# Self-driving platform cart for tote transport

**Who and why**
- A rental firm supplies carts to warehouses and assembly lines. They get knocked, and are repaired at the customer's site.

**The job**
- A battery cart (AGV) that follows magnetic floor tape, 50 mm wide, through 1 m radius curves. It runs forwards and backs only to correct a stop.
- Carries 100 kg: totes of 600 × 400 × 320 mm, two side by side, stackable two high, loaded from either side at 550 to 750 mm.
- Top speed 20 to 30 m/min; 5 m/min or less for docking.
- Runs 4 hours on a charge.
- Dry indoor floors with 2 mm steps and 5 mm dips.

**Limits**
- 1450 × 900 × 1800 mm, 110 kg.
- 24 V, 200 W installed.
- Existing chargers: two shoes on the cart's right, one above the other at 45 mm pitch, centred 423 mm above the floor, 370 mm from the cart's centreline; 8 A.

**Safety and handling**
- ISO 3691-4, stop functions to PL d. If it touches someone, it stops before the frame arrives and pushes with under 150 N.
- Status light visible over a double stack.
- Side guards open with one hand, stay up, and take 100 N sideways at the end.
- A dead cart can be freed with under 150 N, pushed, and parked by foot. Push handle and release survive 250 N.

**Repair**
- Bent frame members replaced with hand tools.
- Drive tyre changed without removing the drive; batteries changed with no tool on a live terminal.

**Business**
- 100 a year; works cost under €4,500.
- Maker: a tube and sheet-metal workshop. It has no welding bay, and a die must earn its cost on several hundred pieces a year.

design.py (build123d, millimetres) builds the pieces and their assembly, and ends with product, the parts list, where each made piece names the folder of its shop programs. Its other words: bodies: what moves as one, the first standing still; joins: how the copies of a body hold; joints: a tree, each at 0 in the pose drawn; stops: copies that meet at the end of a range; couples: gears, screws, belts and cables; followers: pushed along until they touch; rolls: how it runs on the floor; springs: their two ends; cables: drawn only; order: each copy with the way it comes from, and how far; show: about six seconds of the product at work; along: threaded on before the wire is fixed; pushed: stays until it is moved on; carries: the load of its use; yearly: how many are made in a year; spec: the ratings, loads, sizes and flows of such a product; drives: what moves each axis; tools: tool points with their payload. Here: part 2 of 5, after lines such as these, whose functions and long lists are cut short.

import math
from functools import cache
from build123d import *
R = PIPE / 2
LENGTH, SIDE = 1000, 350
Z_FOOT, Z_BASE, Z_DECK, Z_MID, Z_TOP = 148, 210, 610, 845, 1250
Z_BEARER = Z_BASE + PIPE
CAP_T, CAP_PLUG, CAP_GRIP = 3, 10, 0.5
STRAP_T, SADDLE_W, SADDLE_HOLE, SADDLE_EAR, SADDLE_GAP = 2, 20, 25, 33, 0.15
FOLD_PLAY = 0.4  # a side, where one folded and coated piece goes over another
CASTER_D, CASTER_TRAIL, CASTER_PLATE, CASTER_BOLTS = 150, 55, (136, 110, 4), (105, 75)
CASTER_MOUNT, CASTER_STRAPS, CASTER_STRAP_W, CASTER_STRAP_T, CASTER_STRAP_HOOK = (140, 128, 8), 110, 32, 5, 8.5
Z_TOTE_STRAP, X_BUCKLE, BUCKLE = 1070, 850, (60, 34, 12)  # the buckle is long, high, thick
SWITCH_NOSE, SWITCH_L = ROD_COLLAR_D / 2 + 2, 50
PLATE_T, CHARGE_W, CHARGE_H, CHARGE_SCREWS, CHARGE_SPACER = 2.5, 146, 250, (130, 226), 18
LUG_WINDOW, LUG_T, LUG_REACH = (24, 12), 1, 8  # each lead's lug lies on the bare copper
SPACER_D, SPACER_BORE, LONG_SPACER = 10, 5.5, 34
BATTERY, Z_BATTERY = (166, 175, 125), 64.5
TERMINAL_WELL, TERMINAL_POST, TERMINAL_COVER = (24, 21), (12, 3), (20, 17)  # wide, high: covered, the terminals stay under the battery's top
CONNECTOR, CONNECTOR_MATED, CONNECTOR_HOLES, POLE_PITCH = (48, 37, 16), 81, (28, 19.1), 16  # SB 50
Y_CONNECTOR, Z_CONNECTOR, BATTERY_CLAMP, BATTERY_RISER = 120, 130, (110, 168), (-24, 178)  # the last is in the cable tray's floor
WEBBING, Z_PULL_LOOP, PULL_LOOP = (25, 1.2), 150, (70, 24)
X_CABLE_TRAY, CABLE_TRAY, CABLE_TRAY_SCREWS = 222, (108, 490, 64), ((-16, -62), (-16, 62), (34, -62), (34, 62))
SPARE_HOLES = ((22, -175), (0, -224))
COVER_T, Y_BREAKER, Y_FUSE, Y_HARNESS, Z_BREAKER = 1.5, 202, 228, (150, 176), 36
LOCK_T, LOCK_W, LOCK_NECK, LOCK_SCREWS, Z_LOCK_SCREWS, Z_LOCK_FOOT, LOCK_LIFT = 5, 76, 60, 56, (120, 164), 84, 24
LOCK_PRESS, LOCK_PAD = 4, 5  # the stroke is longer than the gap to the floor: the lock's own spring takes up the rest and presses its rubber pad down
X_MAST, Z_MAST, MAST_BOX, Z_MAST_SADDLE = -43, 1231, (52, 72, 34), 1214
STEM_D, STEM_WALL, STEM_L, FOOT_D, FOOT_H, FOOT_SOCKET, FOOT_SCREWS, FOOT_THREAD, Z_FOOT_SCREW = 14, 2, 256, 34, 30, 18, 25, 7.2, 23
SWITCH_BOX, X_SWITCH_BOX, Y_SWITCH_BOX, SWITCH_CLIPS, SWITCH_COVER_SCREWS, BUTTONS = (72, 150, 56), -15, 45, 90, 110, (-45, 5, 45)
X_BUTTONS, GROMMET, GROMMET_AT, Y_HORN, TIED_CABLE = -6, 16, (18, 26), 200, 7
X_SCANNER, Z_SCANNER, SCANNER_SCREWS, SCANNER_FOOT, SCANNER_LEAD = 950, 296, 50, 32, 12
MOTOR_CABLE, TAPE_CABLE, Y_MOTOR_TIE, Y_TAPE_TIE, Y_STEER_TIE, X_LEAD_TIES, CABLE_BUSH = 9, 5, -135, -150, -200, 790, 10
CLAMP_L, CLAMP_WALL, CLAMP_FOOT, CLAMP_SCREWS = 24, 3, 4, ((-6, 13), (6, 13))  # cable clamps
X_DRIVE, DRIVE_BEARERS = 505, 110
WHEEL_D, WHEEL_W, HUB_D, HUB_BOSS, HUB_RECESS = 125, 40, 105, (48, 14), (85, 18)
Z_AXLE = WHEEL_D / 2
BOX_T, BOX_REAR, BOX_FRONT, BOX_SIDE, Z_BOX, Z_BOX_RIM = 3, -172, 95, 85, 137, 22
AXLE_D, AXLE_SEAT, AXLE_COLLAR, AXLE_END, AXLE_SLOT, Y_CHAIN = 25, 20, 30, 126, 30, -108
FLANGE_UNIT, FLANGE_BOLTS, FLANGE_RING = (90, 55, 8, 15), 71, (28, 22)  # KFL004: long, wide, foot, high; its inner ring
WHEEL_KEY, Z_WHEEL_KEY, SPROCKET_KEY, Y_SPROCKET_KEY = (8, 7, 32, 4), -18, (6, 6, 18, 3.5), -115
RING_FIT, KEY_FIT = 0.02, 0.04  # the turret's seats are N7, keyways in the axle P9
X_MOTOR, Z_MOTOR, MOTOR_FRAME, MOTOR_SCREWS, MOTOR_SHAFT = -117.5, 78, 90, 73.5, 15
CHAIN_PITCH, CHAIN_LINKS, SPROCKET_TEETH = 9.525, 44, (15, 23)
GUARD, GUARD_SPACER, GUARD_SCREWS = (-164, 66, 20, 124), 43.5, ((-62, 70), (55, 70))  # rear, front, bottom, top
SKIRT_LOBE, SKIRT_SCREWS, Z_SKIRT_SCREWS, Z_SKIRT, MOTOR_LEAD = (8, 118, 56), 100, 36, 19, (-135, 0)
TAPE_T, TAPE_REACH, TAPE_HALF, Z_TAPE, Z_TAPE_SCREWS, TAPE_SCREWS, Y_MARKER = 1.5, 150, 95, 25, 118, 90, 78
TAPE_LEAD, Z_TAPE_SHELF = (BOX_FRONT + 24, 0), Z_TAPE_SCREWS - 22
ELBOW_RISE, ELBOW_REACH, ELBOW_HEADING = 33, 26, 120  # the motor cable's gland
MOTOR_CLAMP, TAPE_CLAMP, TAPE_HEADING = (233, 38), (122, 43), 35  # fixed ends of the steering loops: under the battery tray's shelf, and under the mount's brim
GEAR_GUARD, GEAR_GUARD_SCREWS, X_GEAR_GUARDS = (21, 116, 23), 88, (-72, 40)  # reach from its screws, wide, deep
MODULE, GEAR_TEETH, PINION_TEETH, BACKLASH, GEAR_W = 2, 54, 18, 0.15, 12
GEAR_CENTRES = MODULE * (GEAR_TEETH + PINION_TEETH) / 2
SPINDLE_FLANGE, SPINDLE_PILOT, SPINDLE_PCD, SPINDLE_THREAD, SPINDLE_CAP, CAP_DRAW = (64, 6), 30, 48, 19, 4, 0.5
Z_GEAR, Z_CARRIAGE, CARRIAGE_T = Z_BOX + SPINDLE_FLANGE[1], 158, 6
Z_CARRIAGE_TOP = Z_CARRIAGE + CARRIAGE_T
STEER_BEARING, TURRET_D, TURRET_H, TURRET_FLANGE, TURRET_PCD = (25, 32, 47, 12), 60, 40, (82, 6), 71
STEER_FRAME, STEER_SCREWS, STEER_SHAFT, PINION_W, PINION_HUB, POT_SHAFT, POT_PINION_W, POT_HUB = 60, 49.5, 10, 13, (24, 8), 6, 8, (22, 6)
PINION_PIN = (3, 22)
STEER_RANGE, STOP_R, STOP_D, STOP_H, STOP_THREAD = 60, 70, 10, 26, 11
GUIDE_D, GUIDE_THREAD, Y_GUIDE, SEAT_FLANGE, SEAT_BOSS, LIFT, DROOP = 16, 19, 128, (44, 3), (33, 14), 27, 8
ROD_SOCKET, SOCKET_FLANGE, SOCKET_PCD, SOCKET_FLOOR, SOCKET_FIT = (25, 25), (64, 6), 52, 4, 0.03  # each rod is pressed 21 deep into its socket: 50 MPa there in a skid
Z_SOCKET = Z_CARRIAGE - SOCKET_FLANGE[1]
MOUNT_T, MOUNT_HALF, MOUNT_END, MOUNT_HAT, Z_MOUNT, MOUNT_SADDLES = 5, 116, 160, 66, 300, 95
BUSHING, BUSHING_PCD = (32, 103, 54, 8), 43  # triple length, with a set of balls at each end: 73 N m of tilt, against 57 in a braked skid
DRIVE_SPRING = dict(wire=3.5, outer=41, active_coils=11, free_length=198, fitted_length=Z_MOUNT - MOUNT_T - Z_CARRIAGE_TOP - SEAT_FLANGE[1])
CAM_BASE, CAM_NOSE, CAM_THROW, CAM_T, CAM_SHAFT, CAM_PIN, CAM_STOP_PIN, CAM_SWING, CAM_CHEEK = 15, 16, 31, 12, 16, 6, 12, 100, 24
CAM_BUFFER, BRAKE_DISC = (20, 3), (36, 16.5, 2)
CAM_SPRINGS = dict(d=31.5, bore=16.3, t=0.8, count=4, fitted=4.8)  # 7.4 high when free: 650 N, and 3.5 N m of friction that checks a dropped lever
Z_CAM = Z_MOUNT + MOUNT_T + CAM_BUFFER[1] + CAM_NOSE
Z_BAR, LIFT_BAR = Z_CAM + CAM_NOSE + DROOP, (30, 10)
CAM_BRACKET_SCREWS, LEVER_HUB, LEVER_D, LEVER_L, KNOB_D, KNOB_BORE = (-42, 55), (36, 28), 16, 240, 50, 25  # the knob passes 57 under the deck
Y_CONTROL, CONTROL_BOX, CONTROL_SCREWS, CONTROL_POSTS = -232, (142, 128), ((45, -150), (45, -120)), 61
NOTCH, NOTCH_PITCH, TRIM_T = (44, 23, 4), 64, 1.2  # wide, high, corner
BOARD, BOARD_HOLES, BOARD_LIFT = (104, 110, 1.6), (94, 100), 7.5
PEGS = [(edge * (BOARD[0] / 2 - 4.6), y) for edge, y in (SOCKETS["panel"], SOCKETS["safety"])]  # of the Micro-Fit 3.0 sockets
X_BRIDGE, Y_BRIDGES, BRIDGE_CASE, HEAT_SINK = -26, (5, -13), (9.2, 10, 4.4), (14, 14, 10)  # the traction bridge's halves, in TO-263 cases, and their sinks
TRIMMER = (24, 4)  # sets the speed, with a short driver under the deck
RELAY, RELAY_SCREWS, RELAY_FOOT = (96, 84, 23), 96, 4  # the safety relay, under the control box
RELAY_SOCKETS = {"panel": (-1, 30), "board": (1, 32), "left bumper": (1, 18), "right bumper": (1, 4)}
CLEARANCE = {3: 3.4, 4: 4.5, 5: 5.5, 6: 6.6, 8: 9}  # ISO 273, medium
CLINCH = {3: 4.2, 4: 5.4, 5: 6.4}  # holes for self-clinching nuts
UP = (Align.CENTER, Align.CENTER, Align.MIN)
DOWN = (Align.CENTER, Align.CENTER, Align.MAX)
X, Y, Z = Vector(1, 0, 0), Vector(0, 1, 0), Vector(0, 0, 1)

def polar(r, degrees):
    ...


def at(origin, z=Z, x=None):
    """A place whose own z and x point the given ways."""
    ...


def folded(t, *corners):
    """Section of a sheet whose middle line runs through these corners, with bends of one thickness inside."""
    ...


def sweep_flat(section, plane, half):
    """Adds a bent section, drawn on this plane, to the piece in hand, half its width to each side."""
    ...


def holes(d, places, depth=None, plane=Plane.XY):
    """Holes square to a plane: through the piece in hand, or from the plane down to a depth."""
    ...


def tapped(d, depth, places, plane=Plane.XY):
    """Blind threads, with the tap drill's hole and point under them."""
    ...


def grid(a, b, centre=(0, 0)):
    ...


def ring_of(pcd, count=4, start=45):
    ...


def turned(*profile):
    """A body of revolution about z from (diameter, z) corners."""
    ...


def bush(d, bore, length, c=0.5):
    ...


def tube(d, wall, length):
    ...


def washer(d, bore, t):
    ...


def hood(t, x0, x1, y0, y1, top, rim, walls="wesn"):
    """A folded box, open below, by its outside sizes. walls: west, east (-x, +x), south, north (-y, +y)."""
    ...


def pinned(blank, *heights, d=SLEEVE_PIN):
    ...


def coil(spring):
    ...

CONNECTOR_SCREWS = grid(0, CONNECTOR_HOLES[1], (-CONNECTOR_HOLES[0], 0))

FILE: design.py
def make_cable_tray():
    w, length, high = CABLE_TRAY
    a, h = (w - COVER_T) / 2, COVER_T / 2
    with BuildPart() as p:
        sweep_flat(folded(COVER_T, (-a, high), (-a, h), (a, h), (a, high)), Plane.XZ, length / 2)
        fillet(p.edges().filter_by(Axis.X).group_by(Axis.Z)[-1], 5)
        holes(CLEARANCE[5], [*CABLE_TRAY_SCREWS, *grid(50, 420), *grid(0, 380), *SPARE_HOLES])
        holes(12.3, [(Y_BREAKER, Z_BREAKER), (Y_FUSE, Z_BREAKER)], w, Plane.YZ)
        holes(GROMMET, [BATTERY_RISER])
        holes(GROMMET, [(y, Z_BREAKER) for y in Y_HARNESS], w, Plane.YZ.offset(w))
    return p.part


def make_lock_bracket():
    """Carries the floor lock behind the rear cross pipe, and bears on the battery tray."""
    x, knee = R + LOCK_T / 2, Z_LOCK_FOOT + 22
    with BuildPart() as p:
        sweep_flat(folded(LOCK_T, (-x, Z_BASE + SADDLE_EAR), (-x, knee), (x - LOCK_T, knee), (x - LOCK_T, Z_LOCK_FOOT - 10)), Plane.XZ, LOCK_W / 2)
        with BuildSketch(Plane.YZ):  # room for the battery tray's saddles
            with Locations(*grid(LOCK_NECK + 40, 0, (0, Z_BASE + 5))):
                RectangleRounded(40, 80, 5)
        extrude(amount=-2 * R, mode=Mode.SUBTRACT)
        fillet(p.edges().filter_by(Axis.X).group_by(Axis.Z)[-1], 5)
        holes(5, grid(40, 0, (0, Z_LOCK_FOOT)) + grid(0, 2 * SADDLE_HOLE, (0, Z_BASE)) + [(s * LOCK_SCREWS / 2, z) for s in (-1, 1) for z in Z_LOCK_SCREWS], plane=Plane.YZ)
    return p.part


# ---------------------------------------------------------------- mast and switch box
def make_mast_bracket():
    """Origin: on the post's axis, level with the top face."""
    deep, wide, high = MAST_BOX
    with BuildPart() as p:
        add(hood(STRAP_T, -R - deep, -R, -wide / 2, wide / 2, 0, -high, "esn"))
        holes(CLEARANCE[5], grid(2 * SADDLE_HOLE, 0, (0, Z_MAST_SADDLE - Z_MAST)), plane=Plane.YZ)
        holes(CLEARANCE[4], grid(0, FOOT_SCREWS, (X_MAST, 0)))
        holes(CABLE_BUSH + 0.6, [(X_MAST, 0)])
    return p.part


def make_mast_foot():
    bore, floor = STEM_D + 0.1, FOOT_H - FOOT_SOCKET
    with BuildPart() as p:
        add(turned((CABLE_BUSH, 0), (FOOT_D - 1, 0), (FOOT_D, 0.5), (FOOT_D, floor), (24, floor + 5), (22, FOOT_H), (bore + 1, FOOT_H), (bore, FOOT_H - 0.5), (bore, floor), (CABLE_BUSH, floor)))
        tapped(4, FOOT_THREAD, grid(0, FOOT_SCREWS), Plane(origin=(0, 0, 0), x_dir=X, z_dir=-Z))
        holes(4, [(0, Z_FOOT_SCREW)], FOOT_D / 2, Plane.YZ.offset(FOOT_D / 2))
    return p.part


def make_mast_stem():
    return tube(STEM_D, STEM_WALL, STEM_L)


SWITCH_BASE_HALF = SWITCH_BOX[0] / 2 - COVER_T - FOLD_PLAY


def make_switch_base():
    """Origin: the middle of its underside."""
    a, h, half = SWITCH_BASE_HALF - STRAP_T / 2, STRAP_T / 2, SWITCH_BOX[1] / 2 - COVER_T - 0.5
    with BuildPart() as p:
        sweep_flat(folded(STRAP_T, (-a, 22), (-a, h), (a, h), (a, 22)), Plane.XZ, half)
        holes(CLEARANCE[5], grid(0, SWITCH_CLIPS, (-X_SWITCH_BOX - SADDLE_HOLE, 0)) + [(-X_SWITCH_BOX, 0)])
        holes(CLINCH[4], grid(SWITCH_COVER_SCREWS, 0, (0, 13)), plane=Plane.YZ)
    return p.part


def make_switch_cover():
    w, length, high = SWITCH_BOX
    with BuildPart() as p:
        add(hood(COVER_T, -w / 2, w / 2, -length / 2, length / 2, high, 1))
        holes(22.3, [(X_BUTTONS, y) for y in BUTTONS])  # IEC 60947-5-1 panel holes
        holes(CLEARANCE[4], grid(SWITCH_COVER_SCREWS, 0, (0, 13)), plane=Plane.YZ)
        holes(GROMMET, [GROMMET_AT], 10, Plane.XZ.offset(-length / 2 + 5))
    return p.part


# ---------------------------------------------------------------- drive: motor box (origin on the floor, under the steering axis)
NEAR_WALL, FAR_WALL = Plane.XZ.offset(BOX_SIDE), Plane.XZ.offset(-BOX_SIDE + BOX_T)


def make_motor_box():
    with BuildPart() as p:
        add(hood(BOX_T, BOX_REAR, BOX_FRONT, -BOX_SIDE, BOX_SIDE, Z_BOX, Z_BOX_RIM))
        with BuildSketch(Plane.XZ):  # the axle drops out with its wheel and bearings
            SlotCenterToCenter(2 * Z_AXLE, AXLE_SLOT, rotation=90)
        extrude(amount=BOX_SIDE, both=True, mode=Mode.SUBTRACT)
        holes(CLEARANCE[8], grid(FLANGE_BOLTS, 0, (0, Z_AXLE)), plane=Plane.XZ)
        with BuildSketch(NEAR_WALL):  # slots set the chain's tension
            with Locations(*grid(MOTOR_SCREWS, MOTOR_SCREWS, (X_MOTOR, Z_MOTOR))):
                SlotCenterToCenter(4, CLEARANCE[6])
            with Locations((X_MOTOR, Z_MOTOR)):
                SlotCenterToCenter(4, 34.4)
        extrude(amount=-BOX_T, mode=Mode.SUBTRACT)
        with BuildSketch(FAR_WALL):  # the brake stands out through this side
            with Locations((X_MOTOR, Z_MOTOR)):
                Circle(41)
                Rectangle(82, Z_MOTOR, align=(Align.CENTER, Align.MAX))
        extrude(amount=-BOX_T, mode=Mode.SUBTRACT)
        holes(CLEARANCE[6], ring_of(SPINDLE_PCD))
        holes(20.3, [(0, 0)])
        holes(16.5, [MOTOR_LEAD])
        holes(CLINCH[5], GUARD_SCREWS, BOX_T, NEAR_WALL)
        holes(CLEARANCE[5], [(-STOP_R, 0)])
        holes(CLINCH[5], grid(SKIRT_SCREWS, 0, (0, Z_SKIRT_SCREWS)), plane=Plane.YZ)
        holes(CLINCH[5], grid(TAPE_SCREWS, 0, (0, Z_TAPE_SCREWS)), BOX_T, Plane.YZ.offset(BOX_FRONT))
    return p.part


def make_chain_guard():
    """z = 0 lies on the box's side; the skirt closes it below."""
    with BuildPart() as p:
        add(hood(COVER_T, *GUARD, GUARD_SPACER + COVER_T, 0.3, "wen"))
        holes(CLEARANCE[5], GUARD_SCREWS)
    return p.part


def make_guard_spacer():
    return bush(SPACER_D, SPACER_BORE, GUARD_SPACER, 0.3)


def make_skirt():
    """Foot guard under the box, with a tab at each end; it closes the chain guard too."""
    x, y, r = SKIRT_LOBE
    h, a, b = PLATE_T / 2, BOX_REAR - FOLD_PLAY, BOX_FRONT + FOLD_PLAY
    with BuildPart() as p:
        sweep_flat(folded(PLATE_T, (a - h, Z_SKIRT_SCREWS + 9), (a - h, Z_SKIRT - h), (b + h, Z_SKIRT - h), (b + h, Z_SKIRT_SCREWS + 9)), Plane.XZ, SKIRT_SCREWS / 2 + 12)
        with BuildSketch(Plane.XY.offset(Z_SKIRT)) as s:
            Polygon(*[(a + 8, -y - 14), (x - 70, -y - 18), (x + 22, -y - r - 8), (b - 8, -98), (b - 8, 98), (x + 22, y + r + 8), (x - 70, y + 18), (a + 60, 122), (a + 8, 98)], align=None)
            fillet(s.vertices().filter_by(lambda v: abs(v.Y) > y + r), r / 2)
            fillet(s.vertices().filter_by(lambda v: abs(v.Y) < y + 20), 15)
        extrude(amount=-PLATE_T)
        with BuildSketch():
            RectangleRounded(110, WHEEL_W + 12, 6)
        extrude(amount=Z_BOX_RIM, mode=Mode.SUBTRACT)
        holes(CLEARANCE[5], grid(SKIRT_SCREWS, 0, (0, Z_SKIRT_SCREWS)), plane=Plane.YZ)
    return p.part


TAPE_BOLTS = [(y, Z_TAPE + 12) for y in (-40, 40, Y_MARKER - 8, Y_MARKER + 8)]


def make_tape_bracket():
    h = TAPE_T / 2
    with BuildPart() as p:
        sweep_flat(folded(TAPE_T, (BOX_FRONT + h, Z_TAPE_SCREWS + 10), (BOX_FRONT + h, Z_TAPE_SHELF), (TAPE_REACH + h, Z_TAPE_SHELF), (TAPE_REACH + h, Z_TAPE)), Plane.XZ, TAPE_HALF)
        fillet(p.edges().filter_by(Axis.X).group_by(Axis.Z)[-1], 6)
        holes(CLEARANCE[5], grid(TAPE_SCREWS, 0, (0, Z_TAPE_SCREWS)), plane=Plane.YZ)
        holes(CLEARANCE[4], TAPE_BOLTS, plane=Plane.YZ)
        holes(12.3, [TAPE_LEAD])
    return p.part


def keyway(key, d, z):
    """Cuts the seat of a DIN 6885 A key into the +x side of the shaft in hand."""
    w, _, length, deep = key
    with BuildSketch(Plane.YZ.offset(d / 2 - deep)) as s:
        with Locations((0, z)):
            SlotOverall(length, w - KEY_FIT, rotation=90)
    extrude(s.sketch, amount=deep + 1, mode=Mode.SUBTRACT)


Y_FLANGE = BOX_SIDE - BOX_T
AXLE_SHOULDERS = (-WHEEL_W, WHEEL_W / 2 - HUB_RECESS[1], Y_FLANGE - FLANGE_RING[1])


def make_axle():
    """Along z, which points to the chain's side. Its collar places the wheel and that side's bearing; the other bearing is locked where it comes to lie."""
    (far, hub, near), d, end, collar = AXLE_SHOULDERS, AXLE_D - 0.02, AXLE_SEAT - 0.02, AXLE_COLLAR
    with BuildPart() as p:
        add(turned((0, -Y_FLANGE), (end - 2, -Y_FLANGE), (end, 1 - Y_FLANGE), (end, far), (d - 1, far), (d, far + 0.5), (d, hub), (collar - 1, hub), (collar, hub + 0.5), (collar, near - 0.5), (collar - 1, near), (end, near), (end, AXLE_END - 1), (end - 2, AXLE_END), (0, AXLE_END)))
        keyway(WHEEL_KEY, AXLE_D, Z_WHEEL_KEY)
        keyway(SPROCKET_KEY, AXLE_SEAT, -Y_SPROCKET_KEY)
    return p.part


Z_HUB_SCREW, HUB_KEYWAY = WHEEL_W / 2 + HUB_BOSS[1] / 2, AXLE_D / 2 + 3.3


def make_wheel_hub():
    a, (boss, out), (cup, deep) = WHEEL_W / 2, HUB_BOSS, HUB_RECESS
    with BuildPart() as p:
        add(turned((cup + 1, -a), (HUB_D - 1, -a), (HUB_D, 0.5 - a), (HUB_D, a - 0.5), (HUB_D - 1, a), (boss, a), (boss, a + out - 0.5), (boss - 1, a + out), (AXLE_D + 1, a + out), (AXLE_D, a + out - 0.5), (AXLE_D, deep - a + 0.5), (AXLE_D + 1, deep - a), (cup, deep - a), (cup, 0.5 - a)))
        Box(HUB_KEYWAY, WHEEL_KEY[0], 2 * (a + out), align=(Align.MIN, Align.CENTER, Align.CENTER), mode=Mode.SUBTRACT)
        holes(6, [(0, Z_HUB_SCREW)], boss / 2, Plane.YZ.offset(boss / 2))
    return p.part


def make_drive_tyre():
    with BuildPart() as p:
        Cylinder(WHEEL_D / 2, WHEEL_W - 2)
        fillet(p.edges().filter_by(GeomType.CIRCLE), 4)
        holes(HUB_D, [(0, 0)])
    return p.part


# ---------------------------------------------------------------- drive: steering
def gear_outline(teeth):
    """20 degree involute teeth, the first on +x."""
    pitch = MODULE * teeth / 2
    base, tip, root = pitch * math.cos(math.radians(20)), pitch + MODULE, pitch - 1.25 * MODULE
    involute = lambda r: math.degrees(math.sqrt((r / base) ** 2 - 1) - math.acos(base / r))
    half = lambda r: 90 / teeth - math.degrees(BACKLASH / 2 / pitch) + involute(pitch) - involute(max(r, base))
    low = max(root, base)
    radii = [low + (tip - low) * (k / 5) ** 1.5 for k in range(6)]
    edges = []
    for k in range(teeth):
        a, step = 360 * k / teeth, 360 / teeth
        for s in (-1, 1):
            edges.append(Edge.make_spline([polar(r, a + s * half(r)) for r in radii]))
            if low > root:
                edges.append(Edge.make_line(polar(root, a + s * half(low)), polar(low, a + s * half(low))))
        edges.append(Edge.make_three_point_arc(polar(tip, a - half(tip)), polar(tip, a), polar(tip, a + half(tip))))
        edges.append(Edge.make_three_point_arc(polar(root, a + half(low)), polar(root, a + step / 2), polar(root, a + step - half(low))))
    return Face(Wire(edges))


def steering_gear_blank():
    tip, bore = MODULE * (GEAR_TEETH + 2), SPINDLE_PILOT
    return turned((bore + 1, 0), (tip, 0), (tip, GEAR_W), (bore + 1, GEAR_W), (bore, GEAR_W - 0.5), (bore, 0.5))


def make_steering_gear():
    with BuildPart() as p:
        extrude(gear_outline(GEAR_TEETH), amount=GEAR_W, dir=Z)
        add(turned((0, 0), (SPINDLE_PILOT + 1, 0), (SPINDLE_PILOT, 0.5), (SPINDLE_PILOT, GEAR_W - 0.5), (SPINDLE_PILOT + 1, GEAR_W), (0, GEAR_W)), mode=Mode.SUBTRACT)
        holes(6, ring_of(SPINDLE_PCD))
    return p.part


def pinion(width, hub, bore):
    d, high = hub
    with BuildPart() as p:
        extrude(gear_outline(PINION_TEETH), amount=width, dir=Z)
        Cylinder(d / 2, width + high, align=UP)
        holes(bore, [(0, 0)])
    return p.part


Z_PINION, Z_PINION_PIN = Z_GEAR - 0.5 - Z_CARRIAGE_TOP, PINION_W + PINION_HUB[1] / 2  # from the motor's face, and from the pinion's


def make_steering_pinion():
    return pinned(pinion(PINION_W, PINION_HUB, STEER_SHAFT), Z_PINION_PIN, d=PINION_PIN[0])


def make_pot_pinion():
    """Its set screw bears on a flat of the shaft."""
    d, high = POT_HUB
    with BuildPart() as p:
        add(pinion(POT_PINION_W, POT_HUB, POT_SHAFT))
        holes(3, [(0, POT_PINION_W + high / 2)], d / 2, Plane.YZ.offset(d / 2))
    return p.part


def spindle_blank():
    """z = 0 lies on the motor box. Bearing seats are k5; it ends short of the upper ring, so that the cap clamps both rings and their spacer."""
    (d, t), seat, shoulder = SPINDLE_FLANGE, STEER_BEARING[0] + 0.01, Z_CARRIAGE - Z_BOX
    top, pilot = shoulder + TURRET_H - CAP_DRAW, SPINDLE_PILOT - 0.03
    return turned((0, -BOX_T), (19, -BOX_T), (20, 0.5 - BOX_T), (20, 0), (d - 1, 0), (d, 0.5), (d, t - 0.5), (d - 1, t), (pilot, t), (pilot, shoulder - 0.5), (pilot - 1, shoulder), (seat, shoulder), (seat, top - 1), (seat - 1, top), (0, top))


def make_spindle():
    with BuildPart() as p:
        add(spindle_blank())
        holes(CLEARANCE[6], ring_of(SPINDLE_PCD))
        tapped(8, SPINDLE_THREAD, [(0, 0)], Plane.XY.offset(Z_CARRIAGE - Z_BOX + TURRET_H - CAP_DRAW))
    return p.part


def make_spindle_cap():
    return bush(STEER_BEARING[1] - 1, CLEARANCE[8], SPINDLE_CAP)


def make_bearing_spacer():
    """Lies between the inner rings, and carries the push that presses the lower one on. Its belly centres it in the turret until the spindle comes."""
    bore, end, belly, long = STEER_BEARING[0] + 0.3, STEER_BEARING[1] - 1, STEER_BEARING[2] - 6.6, TURRET_H - 2 * STEER_BEARING[3]
    return turned((bore + 1, 0), (end, 0), (end, 1), (belly, 4), (belly, long - 4), (end, long - 1), (end, long), (bore + 1, long), (bore, long - 0.5), (bore, 0.5))


def make_turret():
    """Holds the steering bearings; z = 0 is the carriage's underside."""
    od, w = STEER_BEARING[2] - RING_FIT, STEER_BEARING[3]
    (d, t), a, top = TURRET_FLANGE, CARRIAGE_T, TURRET_H
    with BuildPart() as p:
        add(turned((od + 1, 0), (TURRET_D - 1, 0), (TURRET_D, 0.5), (TURRET_D, a), (d - 1, a), (d, a + 0.5), (d, a + t - 0.5), (d - 1, a + t), (TURRET_D, a + t), (TURRET_D, top - 0.5), (TURRET_D - 1, top), (od + 1, top), (od, top - 0.5), (od, top - w), (od - 6, top - w), (od - 6, w), (od, w), (od, 0.5)))
        holes(CLEARANCE[5], ring_of(TURRET_PCD))
    return p.part


def stop_pin_blank():
    return turned((0, 0), (STOP_D - 1, 0), (STOP_D, 0.5), (STOP_D, STOP_H - 0.5), (STOP_D - 1, STOP_H), (0, STOP_H))


def make_stop_pin():
    with BuildPart() as p:
        add(stop_pin_blank())
        tapped(5, STOP_THREAD, [(0, 0)], Plane(origin=(0, 0, 0), x_dir=X, z_dir=-Z))
    return p.part


SOCKET_BOLTS = [(x, y + s * Y_GUIDE) for s in (-1, 1) for x, y in ring_of(SOCKET_PCD)]


def make_carriage():
    slot, end = STOP_D + 2, Y_GUIDE + 27
    with BuildPart() as p:
        with BuildSketch() as s:
            Polygon((-STOP_R - 18, -62), (-30, -end), (30, -end), (50, -62), (50, 62), (30, end), (-30, end), (-STOP_R - 18, 62), align=None)
            fillet(s.vertices(), 15)
            SlotArc(Edge.make_three_point_arc(*(polar(STOP_R, 180 + k * (STEER_RANGE - math.degrees(1 / STOP_R))) for k in (-1, 0, 1))), slot, mode=Mode.SUBTRACT)
        extrude(amount=CARRIAGE_T)
        holes(TURRET_D + 0.3, [(0, 0)])
        holes(MODULE * (PINION_TEETH + 2) + 2, [(0, -GEAR_CENTRES)])
        holes(5, ring_of(TURRET_PCD) + SOCKET_BOLTS)
        holes(4, grid(STEER_SCREWS, STEER_SCREWS, (0, -GEAR_CENTRES)) + [spot for x in X_GEAR_GUARDS for spot in grid(0, GEAR_GUARD_SCREWS, (x, 0))])
        holes(10, [(0, GEAR_CENTRES)])
        holes(ROD_SOCKET[0], grid(0, 2 * Y_GUIDE))
    return p.part


def make_gear_guard():
    """An apron at each end of the carriage, between the cable loops and the steering gear with its stop pin. Origin: between its screws."""
    (reach, wide, deep), h = GEAR_GUARD, COVER_T / 2
    with BuildPart() as p:
        sweep_flat(folded(COVER_T, (-6, h), (reach - h, h), (reach - h, -deep)), Plane.XZ, wide / 2)
        fillet(p.edges().filter_by(Axis.X).group_by(Axis.Z)[0], 6)
        holes(TURRET_FLANGE[0] + 3, [(-X_GEAR_GUARDS[1], 0)])
        holes(CLEARANCE[4], grid(0, GEAR_GUARD_SCREWS))
    return p.part


# ---------------------------------------------------------------- drive: suspension and lift
GUIDE_L = Z_BAR - Z_SOCKET - SOCKET_FLOOR


def make_guide_rod():
    with BuildPart() as p:
        Cylinder(GUIDE_D / 2, GUIDE_L, align=UP)
        chamfer(p.edges().filter_by(GeomType.CIRCLE), 1)
        tapped(8, GUIDE_THREAD, [(0, 0)], Plane.XY.offset(GUIDE_L))
        tapped(8, GUIDE_THREAD, [(0, 0)], Plane(origin=(0, 0, 0), x_dir=X, z_dir=-Z))
    return p.part


def make_rod_socket():
    """Its boss passes a reamed hole in the carriage from below, which sets the rods' pitch; its flange is screwed to unpainted metal."""
    (boss, top), (d, t), bore = ROD_SOCKET, SOCKET_FLANGE, GUIDE_D - SOCKET_FIT
    boss -= 0.04
    with BuildPart() as p:
        add(turned((9.5, 0), (d - 1, 0), (d, 0.5), (d, t - 0.5), (d - 1, t), (boss, t), (boss, top - 1), (boss - 2, top), (bore + 1, top), (bore, top - 0.5), (bore, SOCKET_FLOOR), (9.5, SOCKET_FLOOR)))
        holes(CLEARANCE[5], ring_of(SOCKET_PCD))
    return p.part


def make_spring_seat():
    """Its top meets the ball bushing at full lift."""
    (d, t), (boss, high), bore = SEAT_FLANGE, SEAT_BOSS, ROD_SOCKET[0] + 0.3
    return turned((bore + 1, 0), (d, 0), (d, t), (boss, t), (boss, high - 2), (boss - 2, high), (bore + 1, high), (bore, high - 0.5), (bore, 0.5))


def make_drive_spring():
    return coil(DRIVE_SPRING)


MOUNT_BOLTS = [(s * DRIVE_BEARERS + x, y) for s in (-1, 1) for x, y in grid(2 * SADDLE_HOLE, 2 * MOUNT_SADDLES)]
BUSHING_BOLTS = [(x, y + s * Y_GUIDE) for s in (-1, 1) for x, y in ring_of(BUSHING_PCD)]
CONTROL_BOLTS = [(s * x, y) for x, y in CONTROL_SCREWS for s in (-1, 1)]
BRIM_CLAMP = at((*TAPE_CLAMP, Z_BEARER - R - MOUNT_T), -Z, polar(1, TAPE_HEADING))


def make_drive_mount():
    """A hat whose brims hang under the inner bearers."""
    h, brim = MOUNT_T / 2, DRIVE_BEARERS + SADDLE_EAR
    low, wall = Z_BEARER - R - h, MOUNT_HAT - h
    with BuildPart() as p:
        sweep_flat(folded(MOUNT_T, (-brim, low), (-wall, low), (-wall, Z_MOUNT - h), (wall, Z_MOUNT - h), (wall, low), (brim, low)), Plane.XZ, MOUNT_HALF)
        fillet(p.edges().filter_by(Axis.Z).filter_by(lambda e: abs(e.center().X) > brim - 1), 10)
        with BuildSketch(Plane.XY.offset(Z_MOUNT)):
            RectangleRounded(2 * (MOUNT_HAT - 2 * MOUNT_T - 2), 2 * MOUNT_END, 8)
        extrude(amount=-MOUNT_T)
        holes(BUSHING[0] + 0.3, grid(0, 2 * Y_GUIDE))
        holes(5, BUSHING_BOLTS + MOUNT_BOLTS + CONTROL_BOLTS + [(0, y) for y in CAM_BRACKET_SCREWS])
        holes(4, CLAMP_SCREWS, plane=Plane(BRIM_CLAMP))
    return p.part


def make_lift_bar():
    with BuildPart() as p:
        with BuildSketch():
            SlotCenterToCenter(2 * Y_GUIDE, LIFT_BAR[0], rotation=90)
        extrude(amount=LIFT_BAR[1])
        holes(CLEARANCE[8], grid(0, 2 * Y_GUIDE))
    return p.part


CAM_FLANK = 90 + math.degrees(math.asin((CAM_NOSE - CAM_BASE) / CAM_THROW))
CAM_STOP = polar(CAM_BASE + CAM_STOP_PIN / 2, CAM_SWING + CAM_FLANK) + polar(13, CAM_SWING + CAM_FLANK - 90)


def make_lift_cam():
    """The nose points along x."""
    with BuildPart() as p:
        with BuildSketch():
            Circle(CAM_BASE)
            with Locations((CAM_THROW, 0)):
                Circle(CAM_NOSE)
            nose = Vector(CAM_THROW, 0)
            Polygon(polar(CAM_BASE, -CAM_FLANK), nose + polar(CAM_NOSE, -CAM_FLANK), nose + polar(CAM_NOSE, CAM_FLANK), polar(CAM_BASE, CAM_FLANK), align=None)
        extrude(amount=CAM_T / 2, both=True)
        holes(CAM_SHAFT, [(0, 0)])
        holes(CAM_PIN, [(0, 0)], plane=Plane.XZ)
    return p.part


CAM_SHOULDER = CAM_CHEEK + BRAKE_DISC[2]
CAM_TAIL, X_LEVER = -CAM_SHOULDER - CAM_SPRINGS["fitted"], CAM_SHOULDER + LEVER_HUB[1] / 2


def make_brake_disc():
    return washer(*BRAKE_DISC)


def cam_shaft_blank():
    d, (hub, long), a = CAM_SHAFT - 0.05, LEVER_HUB, CAM_SHOULDER
    return turned((0, CAM_TAIL), (d - 1, CAM_TAIL), (d, CAM_TAIL + 0.5), (d, a), (hub - 1, a), (hub, a + 0.5), (hub, a + long - 0.5), (hub - 1, a + long), (0, a + long))


def make_cam_shaft():
    """z = 0 is under the cam; the lever screws into its head, along x. A cap on its tail presses the springs of the brake."""
    with BuildPart() as p:
        add(cam_shaft_blank())
        tapped(8, SPINDLE_THREAD, [(0, 0)], Plane(origin=(0, 0, CAM_TAIL), x_dir=X, z_dir=-Z))
        holes(CAM_PIN, [(0, 0)], plane=Plane.XZ)
        holes(LEVER_D, [(0, X_LEVER)], plane=Plane.YZ)
    return p.part


def make_cam_bracket():
    """z = 0 lies on the mount."""
    a, h, z = CAM_CHEEK - MOUNT_T / 2, MOUNT_T / 2, Z_CAM - Z_MOUNT
    first, last = CAM_BRACKET_SCREWS
    with BuildPart() as p:
        sweep_flat(folded(MOUNT_T, (-a, z + 22), (-a, h), (a, h), (a, z + 22)), Plane.XZ.offset(-(first + last) / 2), (last - first) / 2 + 10)
        fillet(p.edges().filter_by(Axis.X).group_by(Axis.Z)[-1], 6)
        holes(CLEARANCE[5], [(0, y) for y in CAM_BRACKET_SCREWS])
        holes(CAM_SHAFT, [(0, z)], plane=Plane.YZ)
        holes(CAM_STOP_PIN, [(CAM_STOP.X, z + CAM_STOP.Y)], plane=Plane.YZ)
    return p.part


def make_lift_lever():
    """M16 at its root; the knob is pressed on its tip."""
    return turned((0, 0), (LEVER_D - 2.4, 0), (LEVER_D, 1.2), (LEVER_D, LEVER_L - 1.2), (LEVER_D - 2.4, LEVER_L), (0, LEVER_L))


# ---------------------------------------------------------------- drive: controls
def make_control_base():
    w, length = CONTROL_BOX
    with BuildPart() as p:
        with BuildSketch():
            near, far = Y_CONTROL - length / 2, CONTROL_SCREWS[1][1] + 10
            with Locations((0, (near + far) / 2)):
                RectangleRounded(w, far - near, 4)
            with Locations((0, far)):
                RectangleRounded(BUSHING[2] + 12, 2 * (far + Y_GUIDE + BUSHING[2] / 2 + 4), 12, mode=Mode.SUBTRACT)
        extrude(amount=PLATE_T)
        holes(CLEARANCE[5], CONTROL_BOLTS)
        holes(CLINCH[5], grid(2 * CONTROL_POSTS, 0, (0, Y_CONTROL)))
        holes(CLINCH[4], grid(0, RELAY_SCREWS, (0, Y_CONTROL)))
        holes(4.2, grid(*BOARD_HOLES, (0, Y_CONTROL)))  # for self-clinching standoffs
    return p.part


def make_control_cover():
    """Origin: the middle of its rim. The harness leaves by two notches at each end."""
    w, length = CONTROL_BOX
    with BuildPart() as p:
        add(hood(COVER_T, -w / 2, w / 2, -length / 2, length / 2, LONG_SPACER + COVER_T, 0.3))
        holes(CLEARANCE[5], grid(2 * CONTROL_POSTS, 0))
        holes(8, [TRIMMER])
        with BuildSketch(Plane.YZ):
            with Locations(*grid(NOTCH_PITCH, 0)):
                RectangleRounded(NOTCH[0], 2 * NOTCH[1], NOTCH[2])
        extrude(amount=w, both=True, mode=Mode.SUBTRACT)
    return p.part


def make_control_board():
    with BuildPart() as p:
        with BuildSketch():
            Rectangle(*BOARD[:2])
        extrude(amount=BOARD[2])
        holes(3.2, grid(*BOARD_HOLES))
        holes(3, PEGS)
    return p.part


# ---------------------------------------------------------------- bought parts
HEADS = {"ISO4762": {4: (7, 4, 3), 5: (8.5, 5, 4), 6: (10, 6, 5), 8: (13, 8, 6)}, "ISO7380": {4: (7.6, 2.2, 2.5), 5: (9.5, 2.75, 3), 8: (14, 4.4, 5)}, "ISO7045": {3: (5.6, 2.4, 1.5)}, "TAPPING": {4.2: (8, 3.4, 2)}}


def make_screw(standard, d, length):
    with BuildPart() as p:
        shank = [(0, -length), (d - 1, -length), (d, 0.5 - length), (d, 0)] if standard != "TAPPING" else [(0, -length), (0.8, -length), (d, 3.4 - length), (d, 0)]
        if standard == "ISO4026":
            head, high, key = d, 0, d / 2
            add(turned(*shank, (0, 0)))
        else:
            head, high, key = HEADS[standard][d]
            crown = [(head, 0.9 * high), (0.9 * head, high)] if standard == "ISO4762" else [(head, 0.2 * high), (0.85 * head, 0.6 * high), (0.5 * head, high)]
            add(turned(*shank, (head, 0), *crown, (0, high)))
        with BuildSketch(Plane.XY.offset(high)):
            RegularPolygon(key / 2, 6, major_radius=False)
        extrude(amount=-0.4 * d, mode=Mode.SUBTRACT)
    return p.part


def make_nut(d, flats, high):
    with BuildPart() as p:
        with BuildSketch():
            RegularPolygon(flats / 2, 6, major_radius=False)
            Circle(d / 2, mode=Mode.SUBTRACT)
        extrude(amount=high)
    return p.part


def make_lock_nut(d):
    flats, high, crown, top = {4: (7, 3.2, 6.6, 5), 5: (8, 4.7, 7.5, 6.2), 6: (10, 5.2, 9.4, 7), 8: (13, 6.8, 12.2, 9.2)}[d]
    with BuildPart() as p:
        add(make_nut(d, flats, high))
        add(turned((d, high), (crown, high), (crown, top - 0.7), (0.85 * crown, top), (d, top)))
    return p.part


def make_clinch_nut(d):
    body, high = {3: (6.3, 1.5), 4: (7.9, 2), 5: (8.7, 2)}[d]
    return turned((d, -0.9), (CLINCH[d], -0.9), (CLINCH[d], 0), (body, 0), (body, high), (d, high))


def make_cable_bush():
    d, long = CABLE_BUSH + 0.4, FOOT_H - FOOT_SOCKET + STRAP_T
    return turned((6, -2), (14, -2), (14, 0), (d, 0), (d, long - 1), (d - 1.5, long), (6, long))


def make_cap(d, wall):
    """Its soft plug is larger than the tube's bore."""
    plug = d - 2 * wall + CAP_GRIP
    return turned((0, CAP_T), (d - 4, CAP_T), (d, 1), (d, 0), (plug, 0), (plug, 2 - CAP_PLUG), (plug - 1.5, -CAP_PLUG), (plug - 4, -CAP_PLUG), (plug - 4, 0), (0, 0))


def make_race(bearing, outer):
    bore, shoulder, od, w = bearing
    return tube(od, (od - shoulder - 0.6) / 2, w) if outer else tube(shoulder, (shoulder - bore) / 2, w)


RING_SCREWS, Z_RING_SCREWS = [polar(1, 45), polar(1, 135)], FLANGE_RING[1] - 3.5

def make_flange_bearing():
    """z = 0 lies on the box's wall."""
    long, wide, foot, high = FLANGE_UNIT
    ear = (long - FLANGE_BOLTS) / 2
    lean = math.degrees(math.acos((wide / 2 - ear) / (FLANGE_BOLTS / 2)))
    a, b = polar(wide / 2, lean), Vector(FLANGE_BOLTS / 2, 0) + polar(ear, lean)
    with BuildPart() as p:
        with BuildSketch():
            Circle(wide / 2)
            with Locations(*grid(FLANGE_BOLTS, 0)):
                Circle(ear)
            Polygon((b.X, -b.Y), (b.X, b.Y), (a.X, a.Y), (-a.X, a.Y), (-b.X, b.Y), (-b.X, -b.Y), (-a.X, -a.Y), (a.X, -a.Y), align=None)
        extrude(amount=foot)
        Cylinder(wide / 2 - 3, high, align=UP)
        holes(FLANGE_RING[0] + 0.6, [(0, 0)])
        holes(10, grid(FLANGE_BOLTS, 0))
    return p.part


def make_flange_bearing_ring():
    d, long = FLANGE_RING
    with BuildPart() as p:
        add(turned((AXLE_SEAT, 1), (d, 1), (d, long), (AXLE_SEAT, long)))
        for way in RING_SCREWS:
            holes(4, [(0, 0)], d / 2, Plane(way * (d / 2) + Z * Z_RING_SCREWS, z_dir=way))
    return p.part


def make_disc_springs(d, bore, t, count, fitted):
    """Springs in series, as they are pressed; the first one's outer rim lies on z = 0."""
    pitch = fitted / count
    with BuildPart() as p:
        for k in range(count):
            low, high = ((d, bore), (bore, d))[k % 2]
            add(turned((low, k * pitch), (high, (k + 1) * pitch - t), (high, (k + 1) * pitch + 0.02 * (k < count - 1)), (low, k * pitch + t)))
    return p.part


def make_buffer():
    d, high = CAM_BUFFER
    return turned((0, 0), (0, -high), (0.84 * d, -high), (d, 0))


def make_edge_trim():
    """Grips the rim of a notch; the sheet lies from z = 0 to its thickness."""
    wide, high, r = NOTCH
    with BuildPart() as p:
        for grow, z, thick in ((4, -TRIM_T, TRIM_T), (0, 0, COVER_T), (4, COVER_T, TRIM_T)):
            with BuildSketch(Plane.XY.offset(z)):
                RectangleRounded(wide + 2 * grow, 2 * (high + grow), r + grow)
                RectangleRounded(wide - 2 * TRIM_T, 2 * (high - TRIM_T), r - TRIM_T, mode=Mode.SUBTRACT)
            extrude(amount=thick)
        split(bisect_by=Plane.XZ.offset(-0.5), keep=Keep.BOTTOM)
    return p.part


def make_pin(d, length):
    return turned((0, 0), (d - 1, 0), (d, 0.5), (d, length - 0.5), (d - 1, length), (0, length))


def make_key(key):
    with BuildPart() as p:
        with BuildSketch():
            SlotOverall(key[2] - 0.1, key[0] - 0.02)
        extrude(amount=key[1])
    return p.part


Z_CASTER_MOUNT = Z_BASE - R - CASTER_MOUNT[2]
Z_CASTER_PLATE, Z_CASTER_AXLE, FORK_GAP, FORK_T = Z_CASTER_MOUNT - CASTER_PLATE[2], CASTER_D / 2, 50, 3


def caster_plate():
    with BuildSketch(Plane.XY.offset(Z_CASTER_PLATE)) as s:
        RectangleRounded(*CASTER_PLATE[:2], 12)
        with Locations(*grid(*CASTER_BOLTS)):
            Circle(CLEARANCE[8] / 2, mode=Mode.SUBTRACT)
    extrude(s.sketch, amount=CASTER_PLATE[2])


def caster_legs(x, outline, rib):
    """Two pressed legs, each with a long bulge, and the axle bolt at x."""
    for s in (1, -1):
        with BuildSketch(Plane.XZ.offset(s * FORK_GAP / 2)) as leg:
            Polygon(*outline, align=None)
            fillet(leg.vertices().filter_by(lambda v: v.Y < 160), 14)
        extrude(leg.sketch, amount=s * FORK_T)
        low, high = Vector(x, -s * (FORK_GAP / 2 - 22), Z_CASTER_AXLE + 18), Vector(rib, -s * (FORK_GAP / 2 - 22), 160)
        bulge = Solid.make_cone(26.5, 30, (high - low).length, Plane(low, z_dir=high - low))
        add(bulge & Solid.make_box(300, 20, 200, Plane((-150, -10 - s * (FORK_GAP / 2 + FORK_T + 9), 0))) & Solid.extrude(leg.sketch.face(), (0, -s * 20, 0)))
        with BuildSketch(Plane.XZ.offset(s * (FORK_GAP / 2 + FORK_T))) as head:
            with Locations((x, Z_CASTER_AXLE)):
                RegularPolygon(9.5, 6, major_radius=False)
        extrude(head.sketch, amount=s * 8)
    with Locations((x, 0, Z_CASTER_AXLE)):
        Cylinder(6, FORK_GAP + 2, rotation=(90, 0, 0))


def make_rigid_fork():
    with BuildPart() as p:
        caster_plate()
        caster_legs(0, [(-64, Z_CASTER_PLATE), (-44, 150), (-22, 56), (22, 56), (44, 150), (64, Z_CASTER_PLATE)], 0)
    return p.part


def make_swivel_plate():
    with BuildPart() as p:
        caster_plate()
        add(turned((0, 175.2), (70, 175.2), (78, 178), (78, Z_CASTER_PLATE), (0, Z_CASTER_PLATE)))
        add(turned((28, Z_CASTER_MOUNT), (34, Z_CASTER_MOUNT - 3), (58, Z_CASTER_MOUNT - 3), (66, Z_CASTER_MOUNT)), mode=Mode.SUBTRACT)
    return p.part


def make_swivel_fork():
    with BuildPart() as p:
        add(turned((0, 160), (88, 160), (88, 168), (78, 175), (0, 175)))
        caster_legs(-CASTER_TRAIL, [(-33, 162), (-42, 118), (-82, 78), (-56, 50), (18, 104), (33, 162)], 0)
    return p.part


def make_caster_centre():
    half = [(12.1, 24.8), (34, 24.8), (38, 14), (60, 9), (92, 9), (98, 15), (106, 15), (110, 11), (116, 17), (122, 17), (122, 15)]
    return turned(*[(d, -z) for d, z in half], *half[::-1])


def make_caster_tyre():
    with BuildPart() as p:
        Cylinder(CASTER_D / 2, 38)
        fillet(p.edges().filter_by(GeomType.CIRCLE), 10)
        holes(122, [(0, 0)])
    return p.part


X_LOCK = -R - LOCK_T


def make_lock_body():
    with BuildPart() as p:
        with Locations((X_LOCK, 0, 94)):
            Box(3, LOCK_SCREWS + 16, 82, align=(Align.MAX, Align.CENTER, Align.MIN))
            Box(24, 36, 82, align=(Align.MAX, Align.CENTER, Align.MIN))
        with BuildSketch(Plane.XZ):  # release lever
            Polygon((-40, 102), (-40, 116), (-54, 116), (-62, 182), (-68, 182), (-62, 102), align=None)
        extrude(amount=4, both=True)
        with BuildSketch(Plane((-82, 0, 176), z_dir=(-0.15, 0, 1), x_dir=(1, 0, 0.15))):
            RectangleRounded(44, 30, 10)
        extrude(amount=5)
        holes(16.2, [(X_LOCK - 13, 0)], 80, Plane.XY.offset(173))
        holes(CLEARANCE[5], [(s * LOCK_SCREWS / 2, z) for s in (-1, 1) for z in Z_LOCK_SCREWS], plane=Plane.YZ)
    return p.part


Z_LOCK_PAD = LOCK_LIFT - LOCK_PRESS


def lock_sole(z, inset=0):
    with BuildSketch(Plane.XY.offset(z), mode=Mode.PRIVATE) as s:
        with Locations((-42, 0)):
            RectangleRounded(84 - 2 * inset, 64 - 2 * inset, 26 - inset)
    return s.sketch


def make_lock_pad():
    with BuildPart() as p:
        extrude(lock_sole(Z_LOCK_PAD, 2), amount=LOCK_PAD)
    return p.part


def make_lock_foot():
    z = Z_LOCK_PAD + LOCK_PAD
    with BuildPart() as p:
        extrude(lock_sole(z), amount=4)
        with Locations((X_LOCK - 13, 0, z)):
            Cylinder(8, 173 - z, align=UP)
        with Locations((-61, 0, z)):
            Cylinder(4, 84 - z, align=UP)
        with Locations((X_LOCK - 5, 0, 82)):  # pedal
            Box(104, 26, 7, align=(Align.MAX, Align.CENTER, Align.MIN))
    return p.part


TERMINALS = grid(BATTERY[0] - TERMINAL_WELL[0], 0, (0, (BATTERY[1] - TERMINAL_WELL[0]) / 2))  # minus, plus
Z_TERMINAL = BATTERY[2] - TERMINAL_WELL[1] + TERMINAL_POST[1]


def make_battery():
    well, deep = TERMINAL_WELL
    with BuildPart() as p:
        with BuildSketch():
            RectangleRounded(*BATTERY[:2], 5)
        extrude(amount=BATTERY[2])
        with Locations(*[(x, y, BATTERY[2] - deep) for x, y in TERMINALS]):
            Box(well, well, deep, align=UP, mode=Mode.SUBTRACT)
            Cylinder(TERMINAL_POST[0] / 2, TERMINAL_POST[1], align=UP)
        holes(5, TERMINALS, 10, Plane.XY.offset(Z_TERMINAL))
    return p.part


def make_terminal_cover(corner):
    """A terminal fuse or a plain lug, with its bolt, under a cover whose skirt goes round the post. z = 0 lies on the post."""
    (wide, high), (post, skirt) = TERMINAL_COVER, TERMINAL_POST
    with BuildPart() as p:
        with BuildSketch(Plane.XY.offset(high)):
            RectangleRounded(wide, wide, corner)
        extrude(amount=0.5 - high - skirt)
        chamfer(p.edges().group_by(Axis.Z)[-1], 1.5)
        holes(post + 1, [(0, 0)], skirt)
        Cylinder(2.5, 8, align=DOWN)
    return p.part


CONNECTOR_NOSE = (2 * CONNECTOR[0] - CONNECTOR_MATED, CONNECTOR[1] - 6, CONNECTOR[2] - 5)


def make_battery_socket():
    """Lies on z = 0, with its mouth at x = 0."""
    with BuildPart() as p:
        with Locations((0, 0, CONNECTOR[2] / 2)):
            Box(*CONNECTOR, align=(Align.MAX, Align.CENTER, Align.CENTER))
            fillet(p.edges().filter_by(Axis.X), 2)
            Box(*CONNECTOR_NOSE, align=(Align.MAX, Align.CENTER, Align.CENTER), mode=Mode.SUBTRACT)
        holes(3.6, CONNECTOR_SCREWS)
    return p.part


def make_battery_plug():
    long, wide, high = CONNECTOR
    with BuildPart() as p:
        with Locations((0, 0, high / 2)):
            Box(CONNECTOR_MATED - long, wide, high - 1, align=(Align.MIN, Align.CENTER, Align.CENTER))
            fillet(p.edges().filter_by(Axis.X), 2)
            Box(*(size - 0.4 for size in CONNECTOR_NOSE), align=(Align.MAX, Align.CENTER, Align.CENTER))
    return p.part


def make_safety_relay():
    """Lies on z = 0, with a keyed socket for each lead; its -y is the cart's +y."""
    long, _, high = RELAY
    with BuildPart() as p:
        with BuildSketch():
            RectangleRounded(*RELAY[:2], 3)
        extrude(amount=high)
        with BuildSketch():
            SlotCenterToCenter(RELAY_SCREWS, 12, rotation=90)
        extrude(amount=RELAY_FOOT)
        holes(CLEARANCE[4], grid(0, RELAY_SCREWS))
        with Locations(*[(edge * long / 2, -y, high - 6) for edge, y in RELAY_SOCKETS.values()]):
            Box(4, 11, 9)
    return p.part


def make_cable_clamp(d):
    """Lies on z = 0, and grips a cable that runs along x."""
    side, ear = d + 2 * CLAMP_WALL, CLAMP_SCREWS[0][1] + 5
    with BuildPart() as p:
        Box(CLAMP_L, side, side, align=UP)
        fillet(p.edges().filter_by(Axis.X).group_by(Axis.Z)[-1], d / 2)
        Box(CLAMP_L, ear, CLAMP_FOOT, align=(Align.CENTER, Align.MIN, Align.MIN))
        holes(d, [(0, side / 2)], plane=Plane.YZ)
        holes(CLEARANCE[4], CLAMP_SCREWS)
    return p.part


def make_tape_gland():
    with BuildPart() as p:
        add(turned((TAPE_CABLE, -8), (12, -8), (12, 5.5), (16.7, 5.5), (16.7, 16), (12, 22), (TAPE_CABLE, 22)))
        add(make_nut(TAPE_CABLE, 15, 3.5))
    return p.part


def make_elbow_gland():
    """M16; the cable leaves along x."""
    outlet = Plane.YZ.offset(ELBOW_REACH)
    with BuildPart() as p:
        add(turned((0, -12), (16, -12), (16, 0), (18, 0), (18, ELBOW_RISE + 5), (12, ELBOW_RISE + 9), (0, ELBOW_RISE + 9)))
        add(make_nut(MOTOR_CABLE, 19, 4))
        add(at((0, 0, ELBOW_RISE), X) * turned((0, 0), (15, 0), (15, 11), (21, 11), (21, ELBOW_REACH - 4), (15, ELBOW_REACH), (0, ELBOW_REACH)))
        holes(MOTOR_CABLE + 2, [(0, 0)], ELBOW_RISE + 17, Plane.XY.offset(ELBOW_RISE + 5))
        holes(MOTOR_CABLE, [(0, ELBOW_RISE)], ELBOW_REACH, outlet)
    return p.part


def make_pull_loop():
    """Webbing round a battery, with a loop for the hand at the rear of its outer side."""
    (wide, t), (long, out) = WEBBING, PULL_LOOP
    with BuildPart() as p:
        with BuildSketch():
            for grow, mode in ((t, Mode.ADD), (0, Mode.SUBTRACT)):
                with Locations((long / 2 + 6 - BATTERY[0] / 2, BATTERY[1] / 2 + t / 2 + out / 2)):
                    RectangleRounded(long - 2 * (t - grow), out - 2 * (t - grow), 9 + grow, mode=mode)
                RectangleRounded(BATTERY[0] + 2 * grow, BATTERY[1] + 2 * grow, 5 + grow, mode=mode)
        extrude(amount=wide / 2, both=True)
    return p.part


def make_tote_strap():
    """Webbing looped round the rear post, at the origin, and the front post. y points outward, where it clears the side rail's swing"""
    (wide, t), (long, high, thick) = WEBBING, BUCKLE
    with BuildPart() as p:
        with BuildSketch():
            with Locations((0, 0), (LENGTH, 0)):
                Circle(R + t)
            with Locations((LENGTH / 2, R + t)):
                Rectangle(LENGTH, t)
            with Locations((0, 0), (LENGTH, 0)):
                Circle(R + 0.02, mode=Mode.SUBTRACT)
        extrude(amount=wide / 2, both=True)
        with BuildSketch(Plane.XZ.offset(-R - t / 2)):
            with Locations((X_BUCKLE, 0)):
                RectangleRounded(long, high, 8)
        extrude(amount=-thick)
    return p.part


def make_half_bridge():
    """TO-263-7, with its pins toward +x."""
    long, wide, _ = BRIDGE_CASE
    with BuildPart() as p:
        Box(*BRIDGE_CASE, align=UP)
        Box(long / 2 + 1, wide, 1.3, align=(Align.MAX, Align.CENTER, Align.MIN))
        with GridLocations(0, 1.27, 1, 7):
            Box(long, 0.6, 0.5, align=(Align.MIN, Align.CENTER, Align.MIN))
    return p.part


def make_heat_sink():
    long, wide, high = HEAT_SINK
    with BuildPart() as p:
        Box(long, wide, 2, align=UP)
        with GridLocations(0, (wide - 1) / 4, 1, 5):
            Box(long, 1, high, align=UP)
    return p.part


def make_ring_lug():
    """Its ring lies on z = 0, and its barrel is bent up."""
    with BuildPart() as p:
        with BuildSketch():
            Circle(4)
            Rectangle(LUG_REACH, 4.6, align=(Align.MIN, Align.CENTER))
            Circle(2.15, mode=Mode.SUBTRACT)
        extrude(amount=LUG_T)
        with Locations((LUG_REACH, 0)):
            Cylinder(2.5, 10, align=UP)
    return p.part


def make_lamp():
    """A tapered socket, a body with a seam round its foot, and a fluted lens."""
    with BuildPart() as p:
        add(turned((STEM_D + 0.1, 0), (19, 0), (22, 26), (46, 44), (52, 48), (52, 51), (50, 51.6), (52, 52.2), (52, 76), (58, 77), (58, 92), (50, 102), (30, 108), (0, 109), (0, 14), (STEM_D + 0.1, 14)))
        with BuildSketch(Plane.XY.offset(76.2)):
            with PolarLocations(30.5, 8):
                Circle(4)
        extrude(amount=30, mode=Mode.SUBTRACT)
    return p.part


def make_button(head):
    """For a 22 mm panel hole; z = 0 is the panel's face."""
    top = [(29, 0), (29, 6), (20, 6), (20, 12), (head, 12), (head, 17), (head - 12, 22), (0, 23)] if head > 29 else [(29, 0), (29, 7), (23, 7), (23, 9), (0, 9)]
    return turned((0, -36), (20, -36), (20, -12), (22, -12), (22, 0), *top)


def make_horn():
    with BuildPart() as p:
        with BuildSketch():
            RectangleRounded(66, 44, 4)
        extrude(amount=5)
        with BuildSketch():
            RectangleRounded(36, 44, 4)
        extrude(amount=38)
        holes(5, grid(2 * SADDLE_HOLE, 0))
    return p.part


def make_scanner():
    """Its back lies on x = 0."""
    with BuildPart() as p:
        with BuildSketch(Plane.XY.offset(-SCANNER_FOOT)) as s:
            Rectangle(72, 74, align=(Align.MIN, Align.CENTER))
            fillet(s.vertices().group_by(Axis.X)[-1], 30)
        extrude(amount=76)
        chamfer(p.edges().group_by(Axis.Z)[-1], 8)
        with BuildSketch(Plane.XY.offset(-14)) as window:
            with Locations((24, 0)):
                Rectangle(60, 90, align=(Align.MIN, Align.CENTER))
            with Locations((36, 0)):
                Circle(34, mode=Mode.SUBTRACT)
        extrude(amount=36, mode=Mode.SUBTRACT)
        with BuildSketch(Plane.YZ.offset(23)):  # the seam between body and hood
            with Locations((0, 6)):
                Rectangle(80, 80)
                Rectangle(72, 74, mode=Mode.SUBTRACT)
        extrude(amount=1, mode=Mode.SUBTRACT)
        holes(4, grid(SCANNER_SCREWS, 0), 10, Plane.YZ.offset(10))
    return p.part


def make_panel_unit(body, long):
    """Its shoulder lies on z = 0, and an M12 neck passes through the panel."""
    return turned((0, -long), (body, -long), (body, 0), (12, 0), (12, 10), (9, 10), (9, 16), (0, 16))


def make_bumper_switch():
    return make_pin(12, SWITCH_L)


def make_diode():
    with BuildPart() as p:
        with BuildSketch():
            RectangleRounded(28.5, 28.5, 3)
        extrude(amount=8)
        with Locations(*grid(18, 18)):
            Box(6.3, 0.8, 19, align=UP)
        holes(CLEARANCE[5], [(0, 0)])
    return p.part


def make_sensor(length, pitch):
    """A potted sensor whose face lies on x = 0."""
    with BuildPart() as p:
        Box(18, length, 24, align=(Align.MAX, Align.CENTER, Align.CENTER))
        holes(4, grid(pitch, 0), 10, Plane.YZ)
    return p.part


def make_traction_motor():
    """z = 0 is the gearhead's face; motor and brake lie behind it."""
    with BuildPart() as p:
        with BuildSketch():
            RectangleRounded(MOTOR_FRAME, MOTOR_FRAME, 6)
        extrude(amount=-62)
        add(turned((0, -200), (68, -200), (72, -196), (72, -160), (80, -160), (80, -60), (34, -60), (34, 2.5), (0, 2.5)))
        holes(MOTOR_SHAFT + 0.2, [(0, 0)], 22.5, Plane.XY.offset(2.5))
        holes(6, grid(MOTOR_SCREWS, MOTOR_SCREWS), 16)
    return p.part


MOTOR_SHAFT_L = AXLE_END - BOX_SIDE + BOX_T


def make_traction_shaft():
    with BuildPart() as p:
        add(turned((0, -19.9), (MOTOR_SHAFT - 0.02, -19.9), (MOTOR_SHAFT - 0.02, MOTOR_SHAFT_L - 1), (MOTOR_SHAFT - 2, MOTOR_SHAFT_L), (0, MOTOR_SHAFT_L)))
        with Locations((0, 0, MOTOR_SHAFT_L - 22)):
            Box(MOTOR_SHAFT / 2 + 2, 4.98, 20, align=(Align.MIN, Align.CENTER, Align.MIN))
    return p.part


def make_steering_motor():
    with BuildPart() as p:
        with BuildSketch():
            RectangleRounded(STEER_FRAME, STEER_FRAME, 4)
        extrude(amount=40)
        add(turned((0, 40), (57, 40), (57, 98), (52, 102), (0, 102)))
        holes(STEER_SHAFT + 0.2, [(0, 0)], 15, Plane.XY.offset(15))
        holes(CLEARANCE[4], grid(STEER_SCREWS, STEER_SCREWS))
    return p.part


def make_steering_shaft():
    with BuildPart() as p:
        add(turned((0, -21), (STEER_SHAFT - 1, -21), (STEER_SHAFT - 0.02, -20.5), (STEER_SHAFT - 0.02, 14.9), (0, 14.9)))
        holes(PINION_PIN[0], [(0, Z_PINION + Z_PINION_PIN)], plane=Plane.YZ)
    return p.part


def make_pot():
    return turned((POT_SHAFT + 0.2, -CARRIAGE_T - 1), (10, -CARRIAGE_T - 1), (10, 0), (22, 0), (22, 20), (0, 20), (0, 5), (POT_SHAFT + 0.2, 5))


def make_pot_shaft():
    with BuildPart() as p:
        add(turned((0, -24.5), (POT_SHAFT - 1, -24.5), (POT_SHAFT - 0.02, -24), (POT_SHAFT - 0.02, 4.9), (0, 4.9)))
        with Locations((POT_SHAFT / 2 - 0.5, 0, -12)):
            Box(2, POT_SHAFT, 13, align=(Align.MIN, Align.CENTER, Align.MAX), mode=Mode.SUBTRACT)
    return p.part


def make_bushing():
    d, long, flange, t = BUSHING
    with BuildPart() as p:
        add(turned((GUIDE_D + 0.03, t - long), (d, t - long), (d, 0), (flange, 0), (flange, t), (GUIDE_D + 0.03, t)))
        holes(CLEARANCE[5], ring_of(BUSHING_PCD))
    return p.part


def make_knob():
    with BuildPart() as p:
        with Locations((0, 0, 21)):
            Sphere(KNOB_D / 2)
        split(bisect_by=Plane.XY)
        holes(LEVER_D - 0.08, [(0, 0)], KNOB_BORE, Plane.XY.offset(KNOB_BORE))
    return p.part


SPROCKET_R = [CHAIN_PITCH / 2 / math.sin(math.pi / z) for z in SPROCKET_TEETH]
SPROCKET_AT = [Vector(X_MOTOR, Z_MOTOR), Vector(0, Z_AXLE)]


@cache
def chain_pins():
    """The chain's pins in the x-z plane, and the angle of a seated pin on each sprocket."""
    (a, b), (ra, rb), (za, zb) = SPROCKET_AT, SPROCKET_R, SPROCKET_TEETH
    line, spread = math.degrees(math.atan2((b - a).Y, (b - a).X)), math.degrees(math.acos((ra - rb) / (b - a).length))
    on_a, on_b = za * (360 - 2 * spread) / 360, zb * 2 * spread / 360
    run = (CHAIN_LINKS - on_a - on_b) / 2
    top, bottom, pins = line + spread, line - spread, []
    for k in range(CHAIN_LINKS):
        if k < on_a:
            pins.append(a + polar(ra, top + 360 * k / za))
        elif k < on_a + run:
            pins.append(a + polar(ra, bottom) + (b - a + polar(rb - ra, bottom)) * ((k - on_a) / run))
        elif k < on_a + run + on_b:
            pins.append(b + polar(rb, bottom + 360 * (k - on_a - run) / zb))
        else:
            pins.append(b + polar(rb, top) + (a - b + polar(ra - rb, top)) * ((k - on_a - run - on_b) / run))
    return pins, (top, bottom - 360 * (on_a + run) / zb)


def make_chain():
    pins, _ = chain_pins()
    with BuildPart() as p:
        for odd in (0, 1):
            for s in (1, -1):
                with BuildSketch(Plane.XY.offset(s * (2.9 + 1.3 * odd))):
                    for a, b in list(zip(pins, pins[1:] + pins[:1]))[odd::2]:
                        SlotCenterPoint((a + b) / 2, b, 8)
                extrude(amount=s * 1.2)
        with Locations(*pins):
            Cylinder(3.175, 10)
    return p.part
